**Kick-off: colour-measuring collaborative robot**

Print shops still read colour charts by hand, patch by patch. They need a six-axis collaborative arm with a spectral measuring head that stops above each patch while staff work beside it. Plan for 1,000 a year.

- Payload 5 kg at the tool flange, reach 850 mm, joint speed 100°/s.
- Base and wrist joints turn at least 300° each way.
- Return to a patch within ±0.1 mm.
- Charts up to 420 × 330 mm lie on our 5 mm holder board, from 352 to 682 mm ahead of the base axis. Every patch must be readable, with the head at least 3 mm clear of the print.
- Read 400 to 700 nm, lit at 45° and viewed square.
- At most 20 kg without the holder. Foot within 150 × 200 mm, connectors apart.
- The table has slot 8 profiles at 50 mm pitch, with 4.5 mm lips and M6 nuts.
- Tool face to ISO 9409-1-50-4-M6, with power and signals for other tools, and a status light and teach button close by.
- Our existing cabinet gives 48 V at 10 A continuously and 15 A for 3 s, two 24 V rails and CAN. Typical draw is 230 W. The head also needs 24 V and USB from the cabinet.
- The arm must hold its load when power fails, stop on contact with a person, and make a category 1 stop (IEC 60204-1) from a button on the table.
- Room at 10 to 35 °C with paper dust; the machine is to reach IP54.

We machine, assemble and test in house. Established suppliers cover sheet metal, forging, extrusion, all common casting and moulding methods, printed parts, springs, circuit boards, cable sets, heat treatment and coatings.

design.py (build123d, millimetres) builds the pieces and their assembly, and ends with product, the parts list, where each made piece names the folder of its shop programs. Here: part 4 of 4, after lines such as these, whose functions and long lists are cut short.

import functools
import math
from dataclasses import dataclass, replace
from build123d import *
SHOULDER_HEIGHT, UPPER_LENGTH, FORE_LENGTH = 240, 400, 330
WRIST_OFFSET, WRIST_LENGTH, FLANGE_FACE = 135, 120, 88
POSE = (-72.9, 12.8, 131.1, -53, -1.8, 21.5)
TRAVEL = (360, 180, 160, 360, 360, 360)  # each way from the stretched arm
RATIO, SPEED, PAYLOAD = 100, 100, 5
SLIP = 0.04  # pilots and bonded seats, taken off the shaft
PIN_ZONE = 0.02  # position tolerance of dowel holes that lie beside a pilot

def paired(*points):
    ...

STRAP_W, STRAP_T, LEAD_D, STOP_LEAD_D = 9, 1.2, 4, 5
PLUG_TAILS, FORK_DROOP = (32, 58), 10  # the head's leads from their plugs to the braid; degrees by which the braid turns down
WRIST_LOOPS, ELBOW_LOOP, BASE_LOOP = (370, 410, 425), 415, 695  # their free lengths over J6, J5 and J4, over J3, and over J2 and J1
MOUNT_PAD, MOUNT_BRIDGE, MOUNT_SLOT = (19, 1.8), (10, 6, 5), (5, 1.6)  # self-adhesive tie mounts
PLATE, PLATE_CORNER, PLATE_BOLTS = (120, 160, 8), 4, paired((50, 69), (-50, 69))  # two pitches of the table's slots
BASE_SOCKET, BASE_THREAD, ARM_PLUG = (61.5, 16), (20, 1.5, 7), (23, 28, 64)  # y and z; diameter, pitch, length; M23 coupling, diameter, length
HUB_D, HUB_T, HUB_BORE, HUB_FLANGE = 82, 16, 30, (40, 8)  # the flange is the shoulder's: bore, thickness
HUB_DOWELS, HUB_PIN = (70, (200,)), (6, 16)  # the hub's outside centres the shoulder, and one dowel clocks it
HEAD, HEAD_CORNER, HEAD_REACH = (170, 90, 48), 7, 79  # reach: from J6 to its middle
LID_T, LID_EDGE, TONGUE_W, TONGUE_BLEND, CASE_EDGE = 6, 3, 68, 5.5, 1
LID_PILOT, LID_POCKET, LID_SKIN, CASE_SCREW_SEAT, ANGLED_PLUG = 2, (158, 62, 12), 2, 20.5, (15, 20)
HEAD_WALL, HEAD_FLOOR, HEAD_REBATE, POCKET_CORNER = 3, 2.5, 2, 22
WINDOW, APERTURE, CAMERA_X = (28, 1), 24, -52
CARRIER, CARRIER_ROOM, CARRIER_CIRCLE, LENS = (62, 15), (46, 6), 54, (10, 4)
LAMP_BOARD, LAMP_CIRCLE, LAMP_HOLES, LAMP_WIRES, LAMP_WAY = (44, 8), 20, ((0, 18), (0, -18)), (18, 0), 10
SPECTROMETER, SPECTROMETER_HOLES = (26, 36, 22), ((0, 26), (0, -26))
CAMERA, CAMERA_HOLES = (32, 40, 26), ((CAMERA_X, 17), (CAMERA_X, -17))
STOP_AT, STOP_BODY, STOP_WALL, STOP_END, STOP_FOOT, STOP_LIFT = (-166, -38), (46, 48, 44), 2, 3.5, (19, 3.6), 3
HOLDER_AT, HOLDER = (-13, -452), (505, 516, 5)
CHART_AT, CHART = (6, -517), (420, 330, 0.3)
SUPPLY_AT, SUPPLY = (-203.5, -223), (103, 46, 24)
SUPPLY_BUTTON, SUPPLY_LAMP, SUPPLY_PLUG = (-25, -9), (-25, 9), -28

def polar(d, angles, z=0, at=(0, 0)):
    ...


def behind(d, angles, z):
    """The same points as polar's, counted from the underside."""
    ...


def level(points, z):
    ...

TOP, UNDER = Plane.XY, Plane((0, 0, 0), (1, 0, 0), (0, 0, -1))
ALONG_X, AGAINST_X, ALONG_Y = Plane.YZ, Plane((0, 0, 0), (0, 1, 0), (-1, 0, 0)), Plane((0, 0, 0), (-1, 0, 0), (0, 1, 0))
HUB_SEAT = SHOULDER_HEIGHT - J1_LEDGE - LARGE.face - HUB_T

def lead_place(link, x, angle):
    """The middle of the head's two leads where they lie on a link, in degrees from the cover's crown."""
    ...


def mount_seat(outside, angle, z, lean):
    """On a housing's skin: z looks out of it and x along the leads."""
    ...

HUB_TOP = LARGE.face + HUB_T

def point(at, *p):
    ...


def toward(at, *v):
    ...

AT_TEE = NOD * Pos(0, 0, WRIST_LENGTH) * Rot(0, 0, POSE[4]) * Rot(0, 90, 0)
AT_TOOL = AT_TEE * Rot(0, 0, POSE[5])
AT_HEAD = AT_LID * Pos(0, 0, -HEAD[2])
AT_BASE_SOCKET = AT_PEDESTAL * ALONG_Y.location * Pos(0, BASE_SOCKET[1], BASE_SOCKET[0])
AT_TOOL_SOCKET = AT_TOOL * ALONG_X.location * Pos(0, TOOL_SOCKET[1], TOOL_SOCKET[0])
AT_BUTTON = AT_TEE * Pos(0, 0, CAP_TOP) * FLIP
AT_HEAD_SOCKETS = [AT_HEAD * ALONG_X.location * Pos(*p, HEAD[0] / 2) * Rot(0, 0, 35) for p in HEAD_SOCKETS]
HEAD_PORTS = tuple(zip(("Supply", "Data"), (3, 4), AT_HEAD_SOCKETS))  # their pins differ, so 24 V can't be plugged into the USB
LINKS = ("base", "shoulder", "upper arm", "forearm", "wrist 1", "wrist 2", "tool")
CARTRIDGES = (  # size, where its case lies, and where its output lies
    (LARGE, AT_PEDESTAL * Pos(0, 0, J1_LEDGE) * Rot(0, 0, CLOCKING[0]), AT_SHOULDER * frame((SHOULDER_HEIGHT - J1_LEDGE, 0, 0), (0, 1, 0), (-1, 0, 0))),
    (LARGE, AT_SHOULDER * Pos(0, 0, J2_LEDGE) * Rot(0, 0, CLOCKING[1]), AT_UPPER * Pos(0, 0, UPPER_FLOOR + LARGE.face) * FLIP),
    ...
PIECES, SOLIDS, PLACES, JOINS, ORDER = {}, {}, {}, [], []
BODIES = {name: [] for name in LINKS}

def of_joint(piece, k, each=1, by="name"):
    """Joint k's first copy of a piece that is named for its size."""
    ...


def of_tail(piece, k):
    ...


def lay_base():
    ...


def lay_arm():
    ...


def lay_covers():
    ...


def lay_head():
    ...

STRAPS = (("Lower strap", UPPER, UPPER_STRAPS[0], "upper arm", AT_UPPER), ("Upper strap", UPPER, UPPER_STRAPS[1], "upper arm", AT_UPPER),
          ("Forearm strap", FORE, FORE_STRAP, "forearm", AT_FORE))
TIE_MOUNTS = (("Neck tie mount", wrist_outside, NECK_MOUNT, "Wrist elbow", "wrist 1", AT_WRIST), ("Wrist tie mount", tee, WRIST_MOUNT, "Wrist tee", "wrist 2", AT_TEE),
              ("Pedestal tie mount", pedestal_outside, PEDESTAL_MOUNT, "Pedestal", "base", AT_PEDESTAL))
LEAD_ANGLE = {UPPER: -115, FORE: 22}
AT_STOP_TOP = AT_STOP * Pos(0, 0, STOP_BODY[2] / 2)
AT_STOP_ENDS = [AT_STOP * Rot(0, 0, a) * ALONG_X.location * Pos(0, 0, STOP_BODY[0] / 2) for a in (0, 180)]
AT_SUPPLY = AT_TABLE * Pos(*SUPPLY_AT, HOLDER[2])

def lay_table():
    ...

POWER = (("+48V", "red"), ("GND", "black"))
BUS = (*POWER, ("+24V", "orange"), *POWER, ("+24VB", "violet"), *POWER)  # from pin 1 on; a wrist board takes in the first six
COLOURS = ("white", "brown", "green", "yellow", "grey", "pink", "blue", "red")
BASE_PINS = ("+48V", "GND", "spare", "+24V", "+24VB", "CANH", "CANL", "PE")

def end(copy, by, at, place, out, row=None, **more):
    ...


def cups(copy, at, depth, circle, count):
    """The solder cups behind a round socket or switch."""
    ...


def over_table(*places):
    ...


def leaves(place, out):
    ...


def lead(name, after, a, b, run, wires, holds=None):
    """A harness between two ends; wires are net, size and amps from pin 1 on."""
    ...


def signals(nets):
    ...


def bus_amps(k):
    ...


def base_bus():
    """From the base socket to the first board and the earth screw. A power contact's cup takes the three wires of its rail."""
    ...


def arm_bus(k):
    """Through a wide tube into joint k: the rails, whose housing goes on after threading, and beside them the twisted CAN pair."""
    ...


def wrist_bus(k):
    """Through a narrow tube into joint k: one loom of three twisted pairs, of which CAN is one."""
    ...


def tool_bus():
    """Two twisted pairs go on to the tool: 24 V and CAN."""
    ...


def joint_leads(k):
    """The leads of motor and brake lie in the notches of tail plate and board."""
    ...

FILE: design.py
def tool_leads():
    """The socket is wired on the bench: its two narrow plugs pass its hole one after the other."""
    harness = lead("Tool socket", "Tool socket-1", cups("Tool socket-1", AT_TOOL_SOCKET, 5, 4, 8), {"board": "Tool board-1", "ref": "J2", "keyed": "by its wires' colours"}, [35],
                   signals("485A 485B DI2 DI1 TOOL24 DO2 DO1 GND"))
    harness["ends"]["c"] = harness["ends"]["b"] | {"ref": "J3"}
    harness["runs"].append(["a", 35, "c"])
    for n, wire in enumerate(harness["wires"][4:]):
        wire[2] = f"c.{n + 1}"
    return harness


def head_leads():
    def board(ref):
        return {"board": "Head board-1", "ref": ref, "keyed": "by the length of its lead"}

    top, supply, data = HEAD_FLOOR + CARRIER[1], *(cups(f"{name} socket-1", at, 5, 3.4, pins) for name, pins, at in HEAD_PORTS)
    power = lead("Head supply", "Supply socket-1", board("J1"), supply, [27, point(AT_HEAD, 66, 12, 33)], signals("VIN GND"))
    power["wires"][1][2] = "b.3"  # IEC 61076-2-104
    return [power, lead("Head data", "Supply socket-1", board("J2"), data, [27, point(AT_HEAD, 66, -12, 33)], signals("VBUS DM DP GND")),
            lead("Spectrometer", "Supply socket-1", board("J3"), end("Spectrometer-1", "JST GH 6", AT_HEAD, (SPECTROMETER[0] / 2, 10, top + 16), (1, 0, 0), (0, 1, 0)),
                 [35, point(AT_HEAD, 34, 12, 35)], signals("+3V3 GND CLOCK START READY VIDEO")),
            lead("Camera", "Supply socket-1", board("J4"), end("Camera-1", "JST GH 6", AT_HEAD, (CAMERA_X, -12, HEAD_FLOOR + CAMERA[2]), (0, 0, 1), (0, 1, 0)),
                 [115, point(AT_HEAD, 30, -20, 36), point(AT_HEAD, 0, -25, 37), point(AT_HEAD, -40, -17, 41)], signals("+3V3 GND SELECT SCK MISO MOSI")),
            lead("Lamps", "Supply socket-1", board("J5"), {"board": "Lamp board-1", "ref": "J1", "out": toward(AT_HEAD, 0, 0, 1)},
                 [50, point(AT_HEAD, 31, 0, 32), point(AT_HEAD, *LAMP_WIRES, top)], signals("+24V LAMP +3V3 MONITOR WARM GND"))]


def outer_leads():
    """The head's two robot cables. Ties and straps part them into service loops, each long enough for the whole range of the axes that it crosses."""
    holds = {name.split()[0]: {"by": f"{name}-1", "at": point(at, *lead_place(link, x, LEAD_ANGLE[link])), "along": toward(at, 1, 0, 0)} for name, link, x, _, at in STRAPS}
    for name, outside, place, _, _, at in TIE_MOUNTS:
        seat = at * mount_seat(outside, *place)
        holds[name.split()[0]] = {"tie": f"{name}-1", "at": point(seat, 0, 0, MOUNT_BRIDGE[2] + LEAD_D), "along": toward(seat, 1, 0, 0)}
    fork = AT_HEAD_SOCKETS[0] * Pos(ANGLED_PLUG[1], 0, ANGLED_PLUG[0]) * Rot(0, 0, -FORK_DROOP / 2) * Pos(PLUG_TAILS[0], 0) * Rot(0, 0, -FORK_DROOP / 2)
    holds["fork"] = {"at": point(fork, 0, 0, 0), "along": toward(fork, 1, 0, 0)}
    ends = {f"p{k}": end(f"{name} socket-1", f"M8 {pins}", at, (ANGLED_PLUG[1], 0, ANGLED_PLUG[0]), (1, 0, 0), drawn=f"{name} plug-1")
            for k, (name, pins, at) in enumerate(HEAD_PORTS)}
    j6 = over_table((96, -420, 310), (85, -365, 350), (60, -350, 400), (30, -380, 405))
    j5 = over_table((30, -398, 290), (70, -360, 250), (105, -330, 290), (75, -340, 330), (25, -335, 338))
    j4 = over_table((15, -240, 335), (70, -170, 315), (140, -160, 335), (145, -200, 390), (116, -222, 428))
    elbow = over_table((90, -170, 545), (86, -126, 612), (56, -66, 620), (-25, -28, 613))
    base = over_table((-92, 34, 270), (-93, 55, 190), (-57, 86, 133), (10, 135, 80), (80, 160, 70), (100, 120, 110), (55, 65, 120))
    table = over_table((-50, 85, 32), (-120, 104, 8))
    return {"name": "Head cables", "ends": ends | {"cabinet": leaves((-190, 104, 5), (1, 0, 0))}, "holds": holds,
            "runs": [["p0", PLUG_TAILS[0], "fork"], ["p1", PLUG_TAILS[1], "fork"],
                     {"via": ["fork", WRIST_LOOPS[0], *j6, "Wrist"], "cover": "braid"}, ["Wrist", WRIST_LOOPS[1], *j5, "Neck", WRIST_LOOPS[2], *j4, "Forearm"],
                     ["Forearm", ELBOW_LOOP, *elbow, "Upper", 200, "Lower", BASE_LOOP, *base, "Pedestal", 245, *table, "cabinet"]],
            "cables": [{"kind": "3x0.14 black robot cable", "d": LEAD_D, "from": "p0", "to": "cabinet", "cores": [["VIN", "1", "1", "brown", 0.2], ["GND", "3", "3", "blue", 0.2]]},
                       {"kind": "USB black robot cable", "d": LEAD_D, "from": "p1", "to": "cabinet", "amps": 0.1}]}


def table_cable(name, kind, d, start, run, goal, cores, after=None, holds=None):
    return {"name": name, **({"after": after} if after else {}), "ends": {"a": start, "b": goal}, "holds": holds or {}, "runs": [["a", *run, "b"]],
            "cables": [{"kind": kind, "d": d, "from": "a", "to": "b", "cores": [[net, str(k + 1), str(k + 1), *rest] for k, (net, *rest) in enumerate(cores)]}]}


def arm_cable():
    """A hybrid cable: 48 V, return and earth, two finer cores for 24 V, and the CAN pair, twisted in a screen of its own."""
    cores = [*((net, f"{colour} {1.5 if (net, colour) in POWER else 0.34} mm2", bus_amps(0)[net]) for net, colour in dict(BUS).items()),
             ("CANH", "white 0.14 mm2", 0.05), ("CANL", "blue 0.14 mm2", 0.05), ("PE", "green-yellow 1.5 mm2", 0)]
    cable = table_cable("Arm cable", "7x1.5 screened white hybrid cable with a screened twisted pair", 9,
                        end("Base socket-1", f"M23 {len(BASE_PINS)}", AT_BASE_SOCKET, (0, 0, ARM_PLUG[2]), (0, 0, 1), drawn="Arm plug-1"),
                        [175, *over_table((-14, 160, 26), (-51, 183, 22))], leaves((-130, 215, 4.5), (0.85, -0.5, 0)), cores)
    for core in cable["cables"][0]["cores"]:
        core[1] = core[2] = str(BASE_PINS.index(core[0]) + 1)
    return cable


def harnesses():
    tabs = {str(k + 1): point(AT_STOP_TOP, *p) for k, p in enumerate(level(paired((3, 3), (-3, 3)), -27))}
    gland = {"by": "Gland-1", "at": point(AT_STOP_ENDS[0], 0, 0, STOP_END + 8), "along": [1, 0, 0]}
    return [
        *base_bus(), *(harness for k in (1, 2, 3) for harness in arm_bus(k)), wrist_bus(4), wrist_bus(5), tool_bus(), *(harness for k in range(6) for harness in joint_leads(k)),
        *head_leads(), outer_leads(), tool_leads(), arm_cable(),
        lead("Ring light", "@J6", {"board": of_tail("Drive board", 5), "ref": "J5", "after": "@J6 board"}, {"board": "Ring board-1", "ref": "J1"},
             [95, *(point(AT_TEE, *p) for p in ((-2, -28, -23), (-12, -20, -33), (-23, 0, -35), (-12, 20, -35)))], signals("+24V GND LIGHT TEACH")),
        lead("Teach button", "Ring board-1", {"board": "Ring board-1", "ref": "J2"}, cups("Teach button-1", AT_BUTTON, 9, 5, 2), [22], signals("TEACH GND")),
        table_cable("Stop cable", "4x0.25 black cable", STOP_LEAD_D, end("Stop box switch-1", "solder", AT_STOP_TOP, (3, 0, -27), (1, 0, 0), pins=tabs),
                    [34, "gland", 212, *over_table((-95, -24, 18), (-112, 12, 8))], leaves((-230, 30, 2.5), (1, 0, 0)),
                    [(net, colour, 0.05) for net, colour in zip(("STOP1", "STOP1 BACK", "STOP2", "STOP2 BACK"), COLOURS)], "@gland end", {"gland": gland}),
        table_cable("Holder lead", "2x0.25 black cable", 3.5, end("Holder supply-1", "mould", AT_SUPPLY, (SUPPLY_PLUG, SUPPLY[1] / 2 + 14, 12), (0, 1, 0)),
                    [100, *over_table((-226, -176, 30), (-226, -160, 28), (-233, -142, 7))], leaves((-225, -105, 2), (0, -1, 0)), [("+12V", "red", 0.1), ("GND", "black", 0.1)])]


# ================================================================ drawings
def tolerances():
    """The turret's dowel holes are placed from the seat and the pilot beside them."""
    def placed(points):
        return [{"at": at, "size": "H7", "position": PIN_ZONE} for at in points]

    hub = polar(*HUB_DOWELS, HUB_TOP - HUB_PIN[1] / 4)
    shoulder = behind(*HUB_DOWELS, HUB_PIN[1] / 4 - HUB_SEAT)
    return {"Turret hub": {"general": "ISO 2768-mK", "datums": [[HUB_BORE / 2 + 2, 0, HUB_TOP], [(HUB_D - SLIP) / 2, 0, HUB_TOP - HUB_T / 2]],
                           "features": placed(point(TOP.location, *p) for p in hub)},
            "Shoulder": {"general": "ISO 2768-mK", "datums": [[HUB_SEAT, HUB_FLANGE[0] / 2 + 2, 0], [HUB_SEAT + HUB_T / 2, HUB_D / 2, 0]],
                         "features": placed(point(ALONG_X.location, *p) for p in shoulder)}}


# ================================================================ motion
def axis(k):
    """A point on joint k and the way its angle counts."""
    s, at, _ = CARTRIDGES[k]
    return {"at": point(at, 0, 0, s.roller + s.layers[4] / 2), "axis": toward(at, 0, 0, -1 if k in (1, 3) else 1)}


def over(x, y, gap):
    """The joint moves that hold the head level, its window gap above the chart at x, y."""
    y += HEAD_REACH
    turn = math.atan2(y, x) + math.asin(WRIST_OFFSET / math.hypot(x, y))
    out = math.sqrt(x * x + y * y - WRIST_OFFSET ** 2) - WRIST_LENGTH
    up = HOLDER[2] + CHART[2] + gap + HEAD[2] + LID_T + FLANGE_FACE - PLATE[2] - SHOULDER_HEIGHT
    bend = math.acos((out * out + up * up - UPPER_LENGTH ** 2 - FORE_LENGTH ** 2) / (2 * UPPER_LENGTH * FORE_LENGTH))
    lift = math.atan2(out, up) - math.atan2(FORE_LENGTH * math.sin(bend), UPPER_LENGTH + FORE_LENGTH * math.cos(bend))
    angles = (turn, lift, bend, math.pi / 2 - lift - bend, 0, turn + math.pi / 2)
    return {f"J{k + 1}": round(math.degrees(a) - POSE[k], 2) for k, a in enumerate(angles)}


def copies(name):
    return [at * SOLIDS[name] for at in PLACES[name]]


if __name__ == "__main__":
    lay_base()
    lay_arm()

    lay_covers()
    lay_head()
    lay_table()
    assembly = Compound(children=[
        *copies("Pedestal"),  # Pedestal
        *copies("Base socket"),  # Base socket
        *copies("Earth lock washer"),  # Earth lock washer
        *copies("Cap screw M4x8"),  # Cap screw M4x8
        *copies("Motor case 25"),  # Motor case 25
        *copies("Adapter plate 25"),  # Adapter plate 25
        *copies("Gear case 25"),  # Gear case 25
        *copies("Rotor shaft 25"),  # Rotor shaft 25
        *copies("Cable tube 25"),  # Cable tube 25
        *copies("Clamp ring 25"),  # Clamp ring 25
        *copies("Tail plate 25"),  # Tail plate 25
        *copies("Drive board large"),  # Drive board large
        *copies("Stator 25"),  # Stator 25
        *copies("Winding 25"),  # Winding 25
        *copies("Magnet rotor 25"),  # Magnet rotor 25
        *copies("Wave generator 25"),  # Wave generator 25
        *copies("Circular spline 25"),  # Circular spline 25
        *copies("Flexspline 25"),  # Flexspline 25
        *copies("Output bearing 25 outer ring"),  # Output bearing 25 outer ring
        *copies("Output bearing 25 inner ring"),  # Output bearing 25 inner ring
        *copies("Friction shim 25"),  # Friction shim 25
        *copies("V-ring large"),  # V-ring large
        *copies("Bearing 6805 outer ring"),  # Bearing 6805 outer ring
        *copies("Bearing 6805 inner ring"),  # Bearing 6805 inner ring
        *copies("Wave spring large"),  # Wave spring large
        *copies("Lip seal large"),  # Lip seal large
        *copies("O-ring 70x1"),  # O-ring 70x1
        *copies("Brake 25"),  # Brake 25
        *copies("Brake disc 25"),  # Brake disc 25
        *copies("Motor track large"),  # Motor track large
        *copies("Output track large"),  # Output track large
        *copies("Gap shim large"),  # Gap shim large
        *copies("Encoder reader large"),  # Encoder reader large
        *copies("Bearing 6703 inner ring"),  # Bearing 6703 inner ring
        *copies("Bearing 6703 outer ring"),  # Bearing 6703 outer ring
        *copies("Spacer large"),  # Spacer large
        *copies("Heat pad"),  # Heat pad
        *copies("Bush large"),  # Bush large
        *copies("Grommet large"),  # Grommet large
        *copies("Cable clip large"),  # Cable clip large
        *copies("Cap screw M4x16"),  # Cap screw M4x16
        *copies("Cap screw M4x55"),  # Cap screw M4x55
        *copies("Cap screw M4x65"),  # Cap screw M4x65
        *copies("Dowel 4x35"),  # Dowel 4x35
        *copies("Cap screw M2.5x16"),  # Cap screw M2.5x16
        *copies("Set screw M2x8"),  # Set screw M2x8
        *copies("Countersunk screw M2.5x30"),  # Countersunk screw M2.5x30
        *copies("Cap screw M2.5x8"),  # Cap screw M2.5x8
        *copies("Cap screw M2.5x10"),  # Cap screw M2.5x10
        *copies("Dowel 4x10"),  # Dowel 4x10
        *copies("Seam seal 25"),  # Seam seal 25
        *copies("Turret hub"),  # Turret hub
        *copies("Dowel 6x16"),  # Dowel 6x16
        *copies("Cap screw M5x16"),  # Cap screw M5x16
        *copies("Shoulder"),  # Shoulder
        *copies("Base band"),  # Base band
        *copies("Shoulder band"),  # Shoulder band
        *copies("Base plate"),  # Base plate
        *copies("Arm plug"),  # Arm plug
        *copies("Washer M6"),  # Washer M6
        *copies("Table bolt"),  # Table bolt
        *copies("Cap screw M8x20"),  # Cap screw M8x20
        *copies("Upper arm"),  # Upper arm
        *copies("Cap screw M2.5x6"),  # Cap screw M2.5x6
        *copies("Motor case 20"),  # Motor case 20
        *copies("Adapter plate 20"),  # Adapter plate 20
        *copies("Gear case 20"),  # Gear case 20
        *copies("Rotor shaft 20"),  # Rotor shaft 20
        *copies("Cable tube 20"),  # Cable tube 20
        *copies("Clamp ring 20"),  # Clamp ring 20
        *copies("Tail plate 20"),  # Tail plate 20
        *copies("Stator 20"),  # Stator 20
        *copies("Winding 20"),  # Winding 20
        *copies("Magnet rotor 20"),  # Magnet rotor 20
        *copies("Wave generator 20"),  # Wave generator 20
        *copies("Circular spline 20"),  # Circular spline 20
        *copies("Flexspline 20"),  # Flexspline 20
        *copies("Output bearing 20 outer ring"),  # Output bearing 20 outer ring
        *copies("Output bearing 20 inner ring"),  # Output bearing 20 inner ring
        *copies("Friction shim 20"),  # Friction shim 20
        *copies("O-ring 60x1"),  # O-ring 60x1
        *copies("Brake 20"),  # Brake 20
        *copies("Brake disc 20"),  # Brake disc 20
        *copies("Cap screw M3x12"),  # Cap screw M3x12
        *copies("Cap screw M3x50"),  # Cap screw M3x50
        *copies("Cap screw M3x60"),  # Cap screw M3x60
        *copies("Dowel 3x30"),  # Dowel 3x30
        *copies("Seam seal 20"),  # Seam seal 20
        *copies("Forearm"),  # Forearm
        *copies("Cap screw M4x12"),  # Cap screw M4x12
        *copies("Motor case 14"),  # Motor case 14
        *copies("Adapter plate 14"),  # Adapter plate 14
        *copies("Gear case 14"),  # Gear case 14
        *copies("Rotor shaft 14"),  # Rotor shaft 14
        *copies("Cable tube 14"),  # Cable tube 14
        *copies("Clamp ring 14"),  # Clamp ring 14
        *copies("Tail plate 14"),  # Tail plate 14
        *copies("Drive board small"),  # Drive board small
        *copies("Stator 14"),  # Stator 14
        *copies("Winding 14"),  # Winding 14
        *copies("Magnet rotor 14"),  # Magnet rotor 14
        *copies("Wave generator 17"),  # Wave generator 17
        *copies("Circular spline 17"),  # Circular spline 17
        *copies("Flexspline 17"),  # Flexspline 17
        *copies("Output bearing 14 outer ring"),  # Output bearing 14 outer ring
        *copies("Output bearing 14 inner ring"),  # Output bearing 14 inner ring
        *copies("Friction shim 14"),  # Friction shim 14
        *copies("V-ring small"),  # V-ring small
        *copies("Bearing 6802 outer ring"),  # Bearing 6802 outer ring
        *copies("Bearing 6802 inner ring"),  # Bearing 6802 inner ring
        *copies("Wave spring small"),  # Wave spring small
        *copies("Lip seal small"),  # Lip seal small
        *copies("O-ring 50x1"),  # O-ring 50x1
        *copies("Brake 14"),  # Brake 14
        *copies("Brake disc 14"),  # Brake disc 14
        *copies("Motor track small"),  # Motor track small
        *copies("Output track small"),  # Output track small
        *copies("Gap shim small"),  # Gap shim small
        *copies("Encoder reader small"),  # Encoder reader small
        *copies("Bearing 679 inner ring"),  # Bearing 679 inner ring
        *copies("Bearing 679 outer ring"),  # Bearing 679 outer ring
        *copies("Spacer small"),  # Spacer small
        *copies("Bush small"),  # Bush small
        *copies("Grommet small"),  # Grommet small
        *copies("Cable clip"),  # Cable clip
        *copies("Cap screw M2.5x35"),  # Cap screw M2.5x35
        *copies("Cap screw M2.5x40"),  # Cap screw M2.5x40
        *copies("Dowel 2.5x24"),  # Dowel 2.5x24
        *copies("Cap screw M2x12"),  # Cap screw M2x12
        *copies("Countersunk screw M2x25"),  # Countersunk screw M2x25
        *copies("Cap screw M2x8"),  # Cap screw M2x8
        *copies("Cap screw M2x10"),  # Cap screw M2x10
        *copies("Dowel 3x8"),  # Dowel 3x8
        *copies("Seam seal 14"),  # Seam seal 14
        *copies("Wrist elbow"),  # Wrist elbow
        *copies("Cap screw M3x8"),  # Cap screw M3x8
        *copies("Wave generator 14"),  # Wave generator 14
        *copies("Circular spline 14"),  # Circular spline 14
        *copies("Flexspline 14"),  # Flexspline 14
        *copies("Wrist tee"),  # Wrist tee
        *copies("Wrist band"),  # Wrist band
        *copies("Grommet fine"),  # Grommet fine
        *copies("Cable clip fine"),  # Cable clip fine
        *copies("Tool flange"),  # Tool flange
        *copies("Tool board"),  # Tool board
        *copies("Tool socket"),  # Tool socket
        *copies("Tool board pad"),  # Tool board pad
        *copies("Shoulder cap"),  # Shoulder cap
        *copies("Upper arm cover"),  # Upper arm cover
        *copies("Forearm cover"),  # Forearm cover
        *copies("Wrist dome"),  # Wrist dome
        *copies("Wrist cap"),  # Wrist cap
        *copies("Shoulder cap gasket"),  # Shoulder cap gasket
        *copies("Upper arm cover gasket"),  # Upper arm cover gasket
        *copies("Forearm cover gasket"),  # Forearm cover gasket
        *copies("Wrist dome gasket"),  # Wrist dome gasket
        *copies("Wrist cap gasket"),  # Wrist cap gasket
        *copies("Cover sleeve M2.5"),  # Cover sleeve M2.5
        *copies("Cover sleeve M2"),  # Cover sleeve M2
        *copies("Light ring"),  # Light ring
        *copies("Ring board"),  # Ring board
        *copies("Ring board screw"),  # Ring board screw
        *copies("Teach button"),  # Teach button
        *copies("Teach button nut"),  # Teach button nut
        *copies("Cap screw M2x6"),  # Cap screw M2x6
        *copies("Head lid"),  # Head lid
        *copies("Head case"),  # Head case
        *copies("Optics carrier"),  # Optics carrier
        *copies("Lamp board"),  # Lamp board
        *copies("Head board"),  # Head board
        *copies("Spectrometer"),  # Spectrometer
        *copies("Camera"),  # Camera
        *copies("Window"),  # Window
        *copies("Head pillar"),  # Head pillar
        *copies("Supply socket"),  # Supply socket
        *copies("Data socket"),  # Data socket
        *copies("Supply plug"),  # Supply plug
        *copies("Data plug"),  # Data plug
        *copies("Dowel 6x10"),  # Dowel 6x10
        *copies("Countersunk screw M6x16"),  # Countersunk screw M6x16
        *copies("Countersunk screw M3x8"),  # Countersunk screw M3x8
        *copies("Cap screw M3x6"),  # Cap screw M3x6
        *copies("Cap screw M3x30"),  # Cap screw M3x30
        *copies("Lower strap"),  # Lower strap
        *copies("Upper strap"),  # Upper strap
        *copies("Forearm strap"),  # Forearm strap
        *copies("Wrist tie mount"),  # Wrist tie mount
        *copies("Neck tie mount"),  # Neck tie mount
        *copies("Pedestal tie mount"),  # Pedestal tie mount
        *copies("Stop box body"),  # Stop box body
        *copies("Stop box end"),  # Stop box end
        *copies("Stop box gasket"),  # Stop box gasket
        *copies("Stop box switch"),  # Stop box switch
        *copies("Stop box mushroom"),  # Stop box mushroom
        *copies("Stop switch nut"),  # Stop switch nut
        *copies("Gland"),  # Gland
        *copies("Gland nut"),  # Gland nut
        *copies("Blanking plug"),  # Blanking plug
        *copies("Tapping screw"),  # Tapping screw
        *copies("Holder board"),  # Holder board
        *copies("Chart"),  # Chart
        *copies("Holder supply"),  # Holder supply
    ])

    table_bolts = [f"Table bolt-{k + 1}" for k in range(len(PLATE_BOLTS))]
    product = {
        "name": "Colour-measuring collaborative robot",
        "yearly": 1000,
        "pieces": PIECES,
        "bodies": BODIES,
        "joins": JOINS,
        "joints": [
            *({"name": f"J{k + 1}", "type": "hinge", "on": LINKS[k], "moves": LINKS[k + 1], **axis(k), "range": [-TRAVEL[k] - POSE[k], TRAVEL[k] - POSE[k]]} for k in range(6)),
            *({"name": f"J{k + 1} rotor", "type": "hinge", "on": LINKS[k], "moves": f"J{k + 1} rotor", **axis(k)} for k in range(6)),
            {"name": "stop", "type": "slide", "on": "base", "moves": "stop button", "at": point(AT_STOP_TOP, 0, 0, 8), "axis": [0, 0, -1], "range": [0, 4],
             "holds_by": ["Stop box switch-1", "Stop box mushroom-1"]}],
        "couples": [{"follows": f"J{k + 1} rotor", "drive": f"J{k + 1}", "ratio": -RATIO, "between": [of_joint(part, k, by="wave") for part in ("Wave generator", "Flexspline")], "unit": True}
                    for k in range(6)],
        "drives": [{"joint": f"J{k + 1}", "by": [of_joint("Stator", k), of_joint("Magnet rotor", k)], "rated": s.torque[0], "peak": s.torque[1], "speed": SPEED, "brake": True}
                   for k, (s, _, _) in enumerate(CARTRIDGES)],
        # the rated 5 kg includes the head; here it is carried on top of it
        "tools": [{"on": "Tool flange-1", "at": point(AT_TOOL, 0, 0, FLANGE_FACE), "payload_kg": PAYLOAD}],
        "harnesses": harnesses(),
        "tolerances": tolerances(),
        "order": ORDER,
        "show": [
            {"move": over(20, -450, 140), "seconds": 1}, {"move": over(-80, -405, 4), "seconds": 1.2}, {"light": True, "seconds": 0.4},
            {"move": over(20, -430, 4), "seconds": 0.8}, {"move": over(120, -455, 4), "seconds": 0.8},
            {"move": {"J1": 35, "J2": 12, "J3": -45, "J4": 10, "J5": 25, "J6": -30}, "seconds": 1},
            {"move": {"J1": -25, "J2": -5, "J3": -145, "J4": -35, "J5": 10, "J6": -45}, "seconds": 1.5},
            {"move": {f"J{k + 1}": 0 for k in range(6)}, "seconds": 1.8}],
        "stands": False,
        # only the plate is bolted down; stop box and holder lie loose on the table
        "mounted": ["Base plate-1", "Stop box end-1", "Stop box end-2", "Holder board-1", *table_bolts],
        # 14 kg of arm; head, base plate and stop box are estimated at 2.4 kg
        "spec": {"grams": 16400, "volts": 48, "watts": 230, "mates": [["Tool flange-1", "PCD 50"]]},
    }
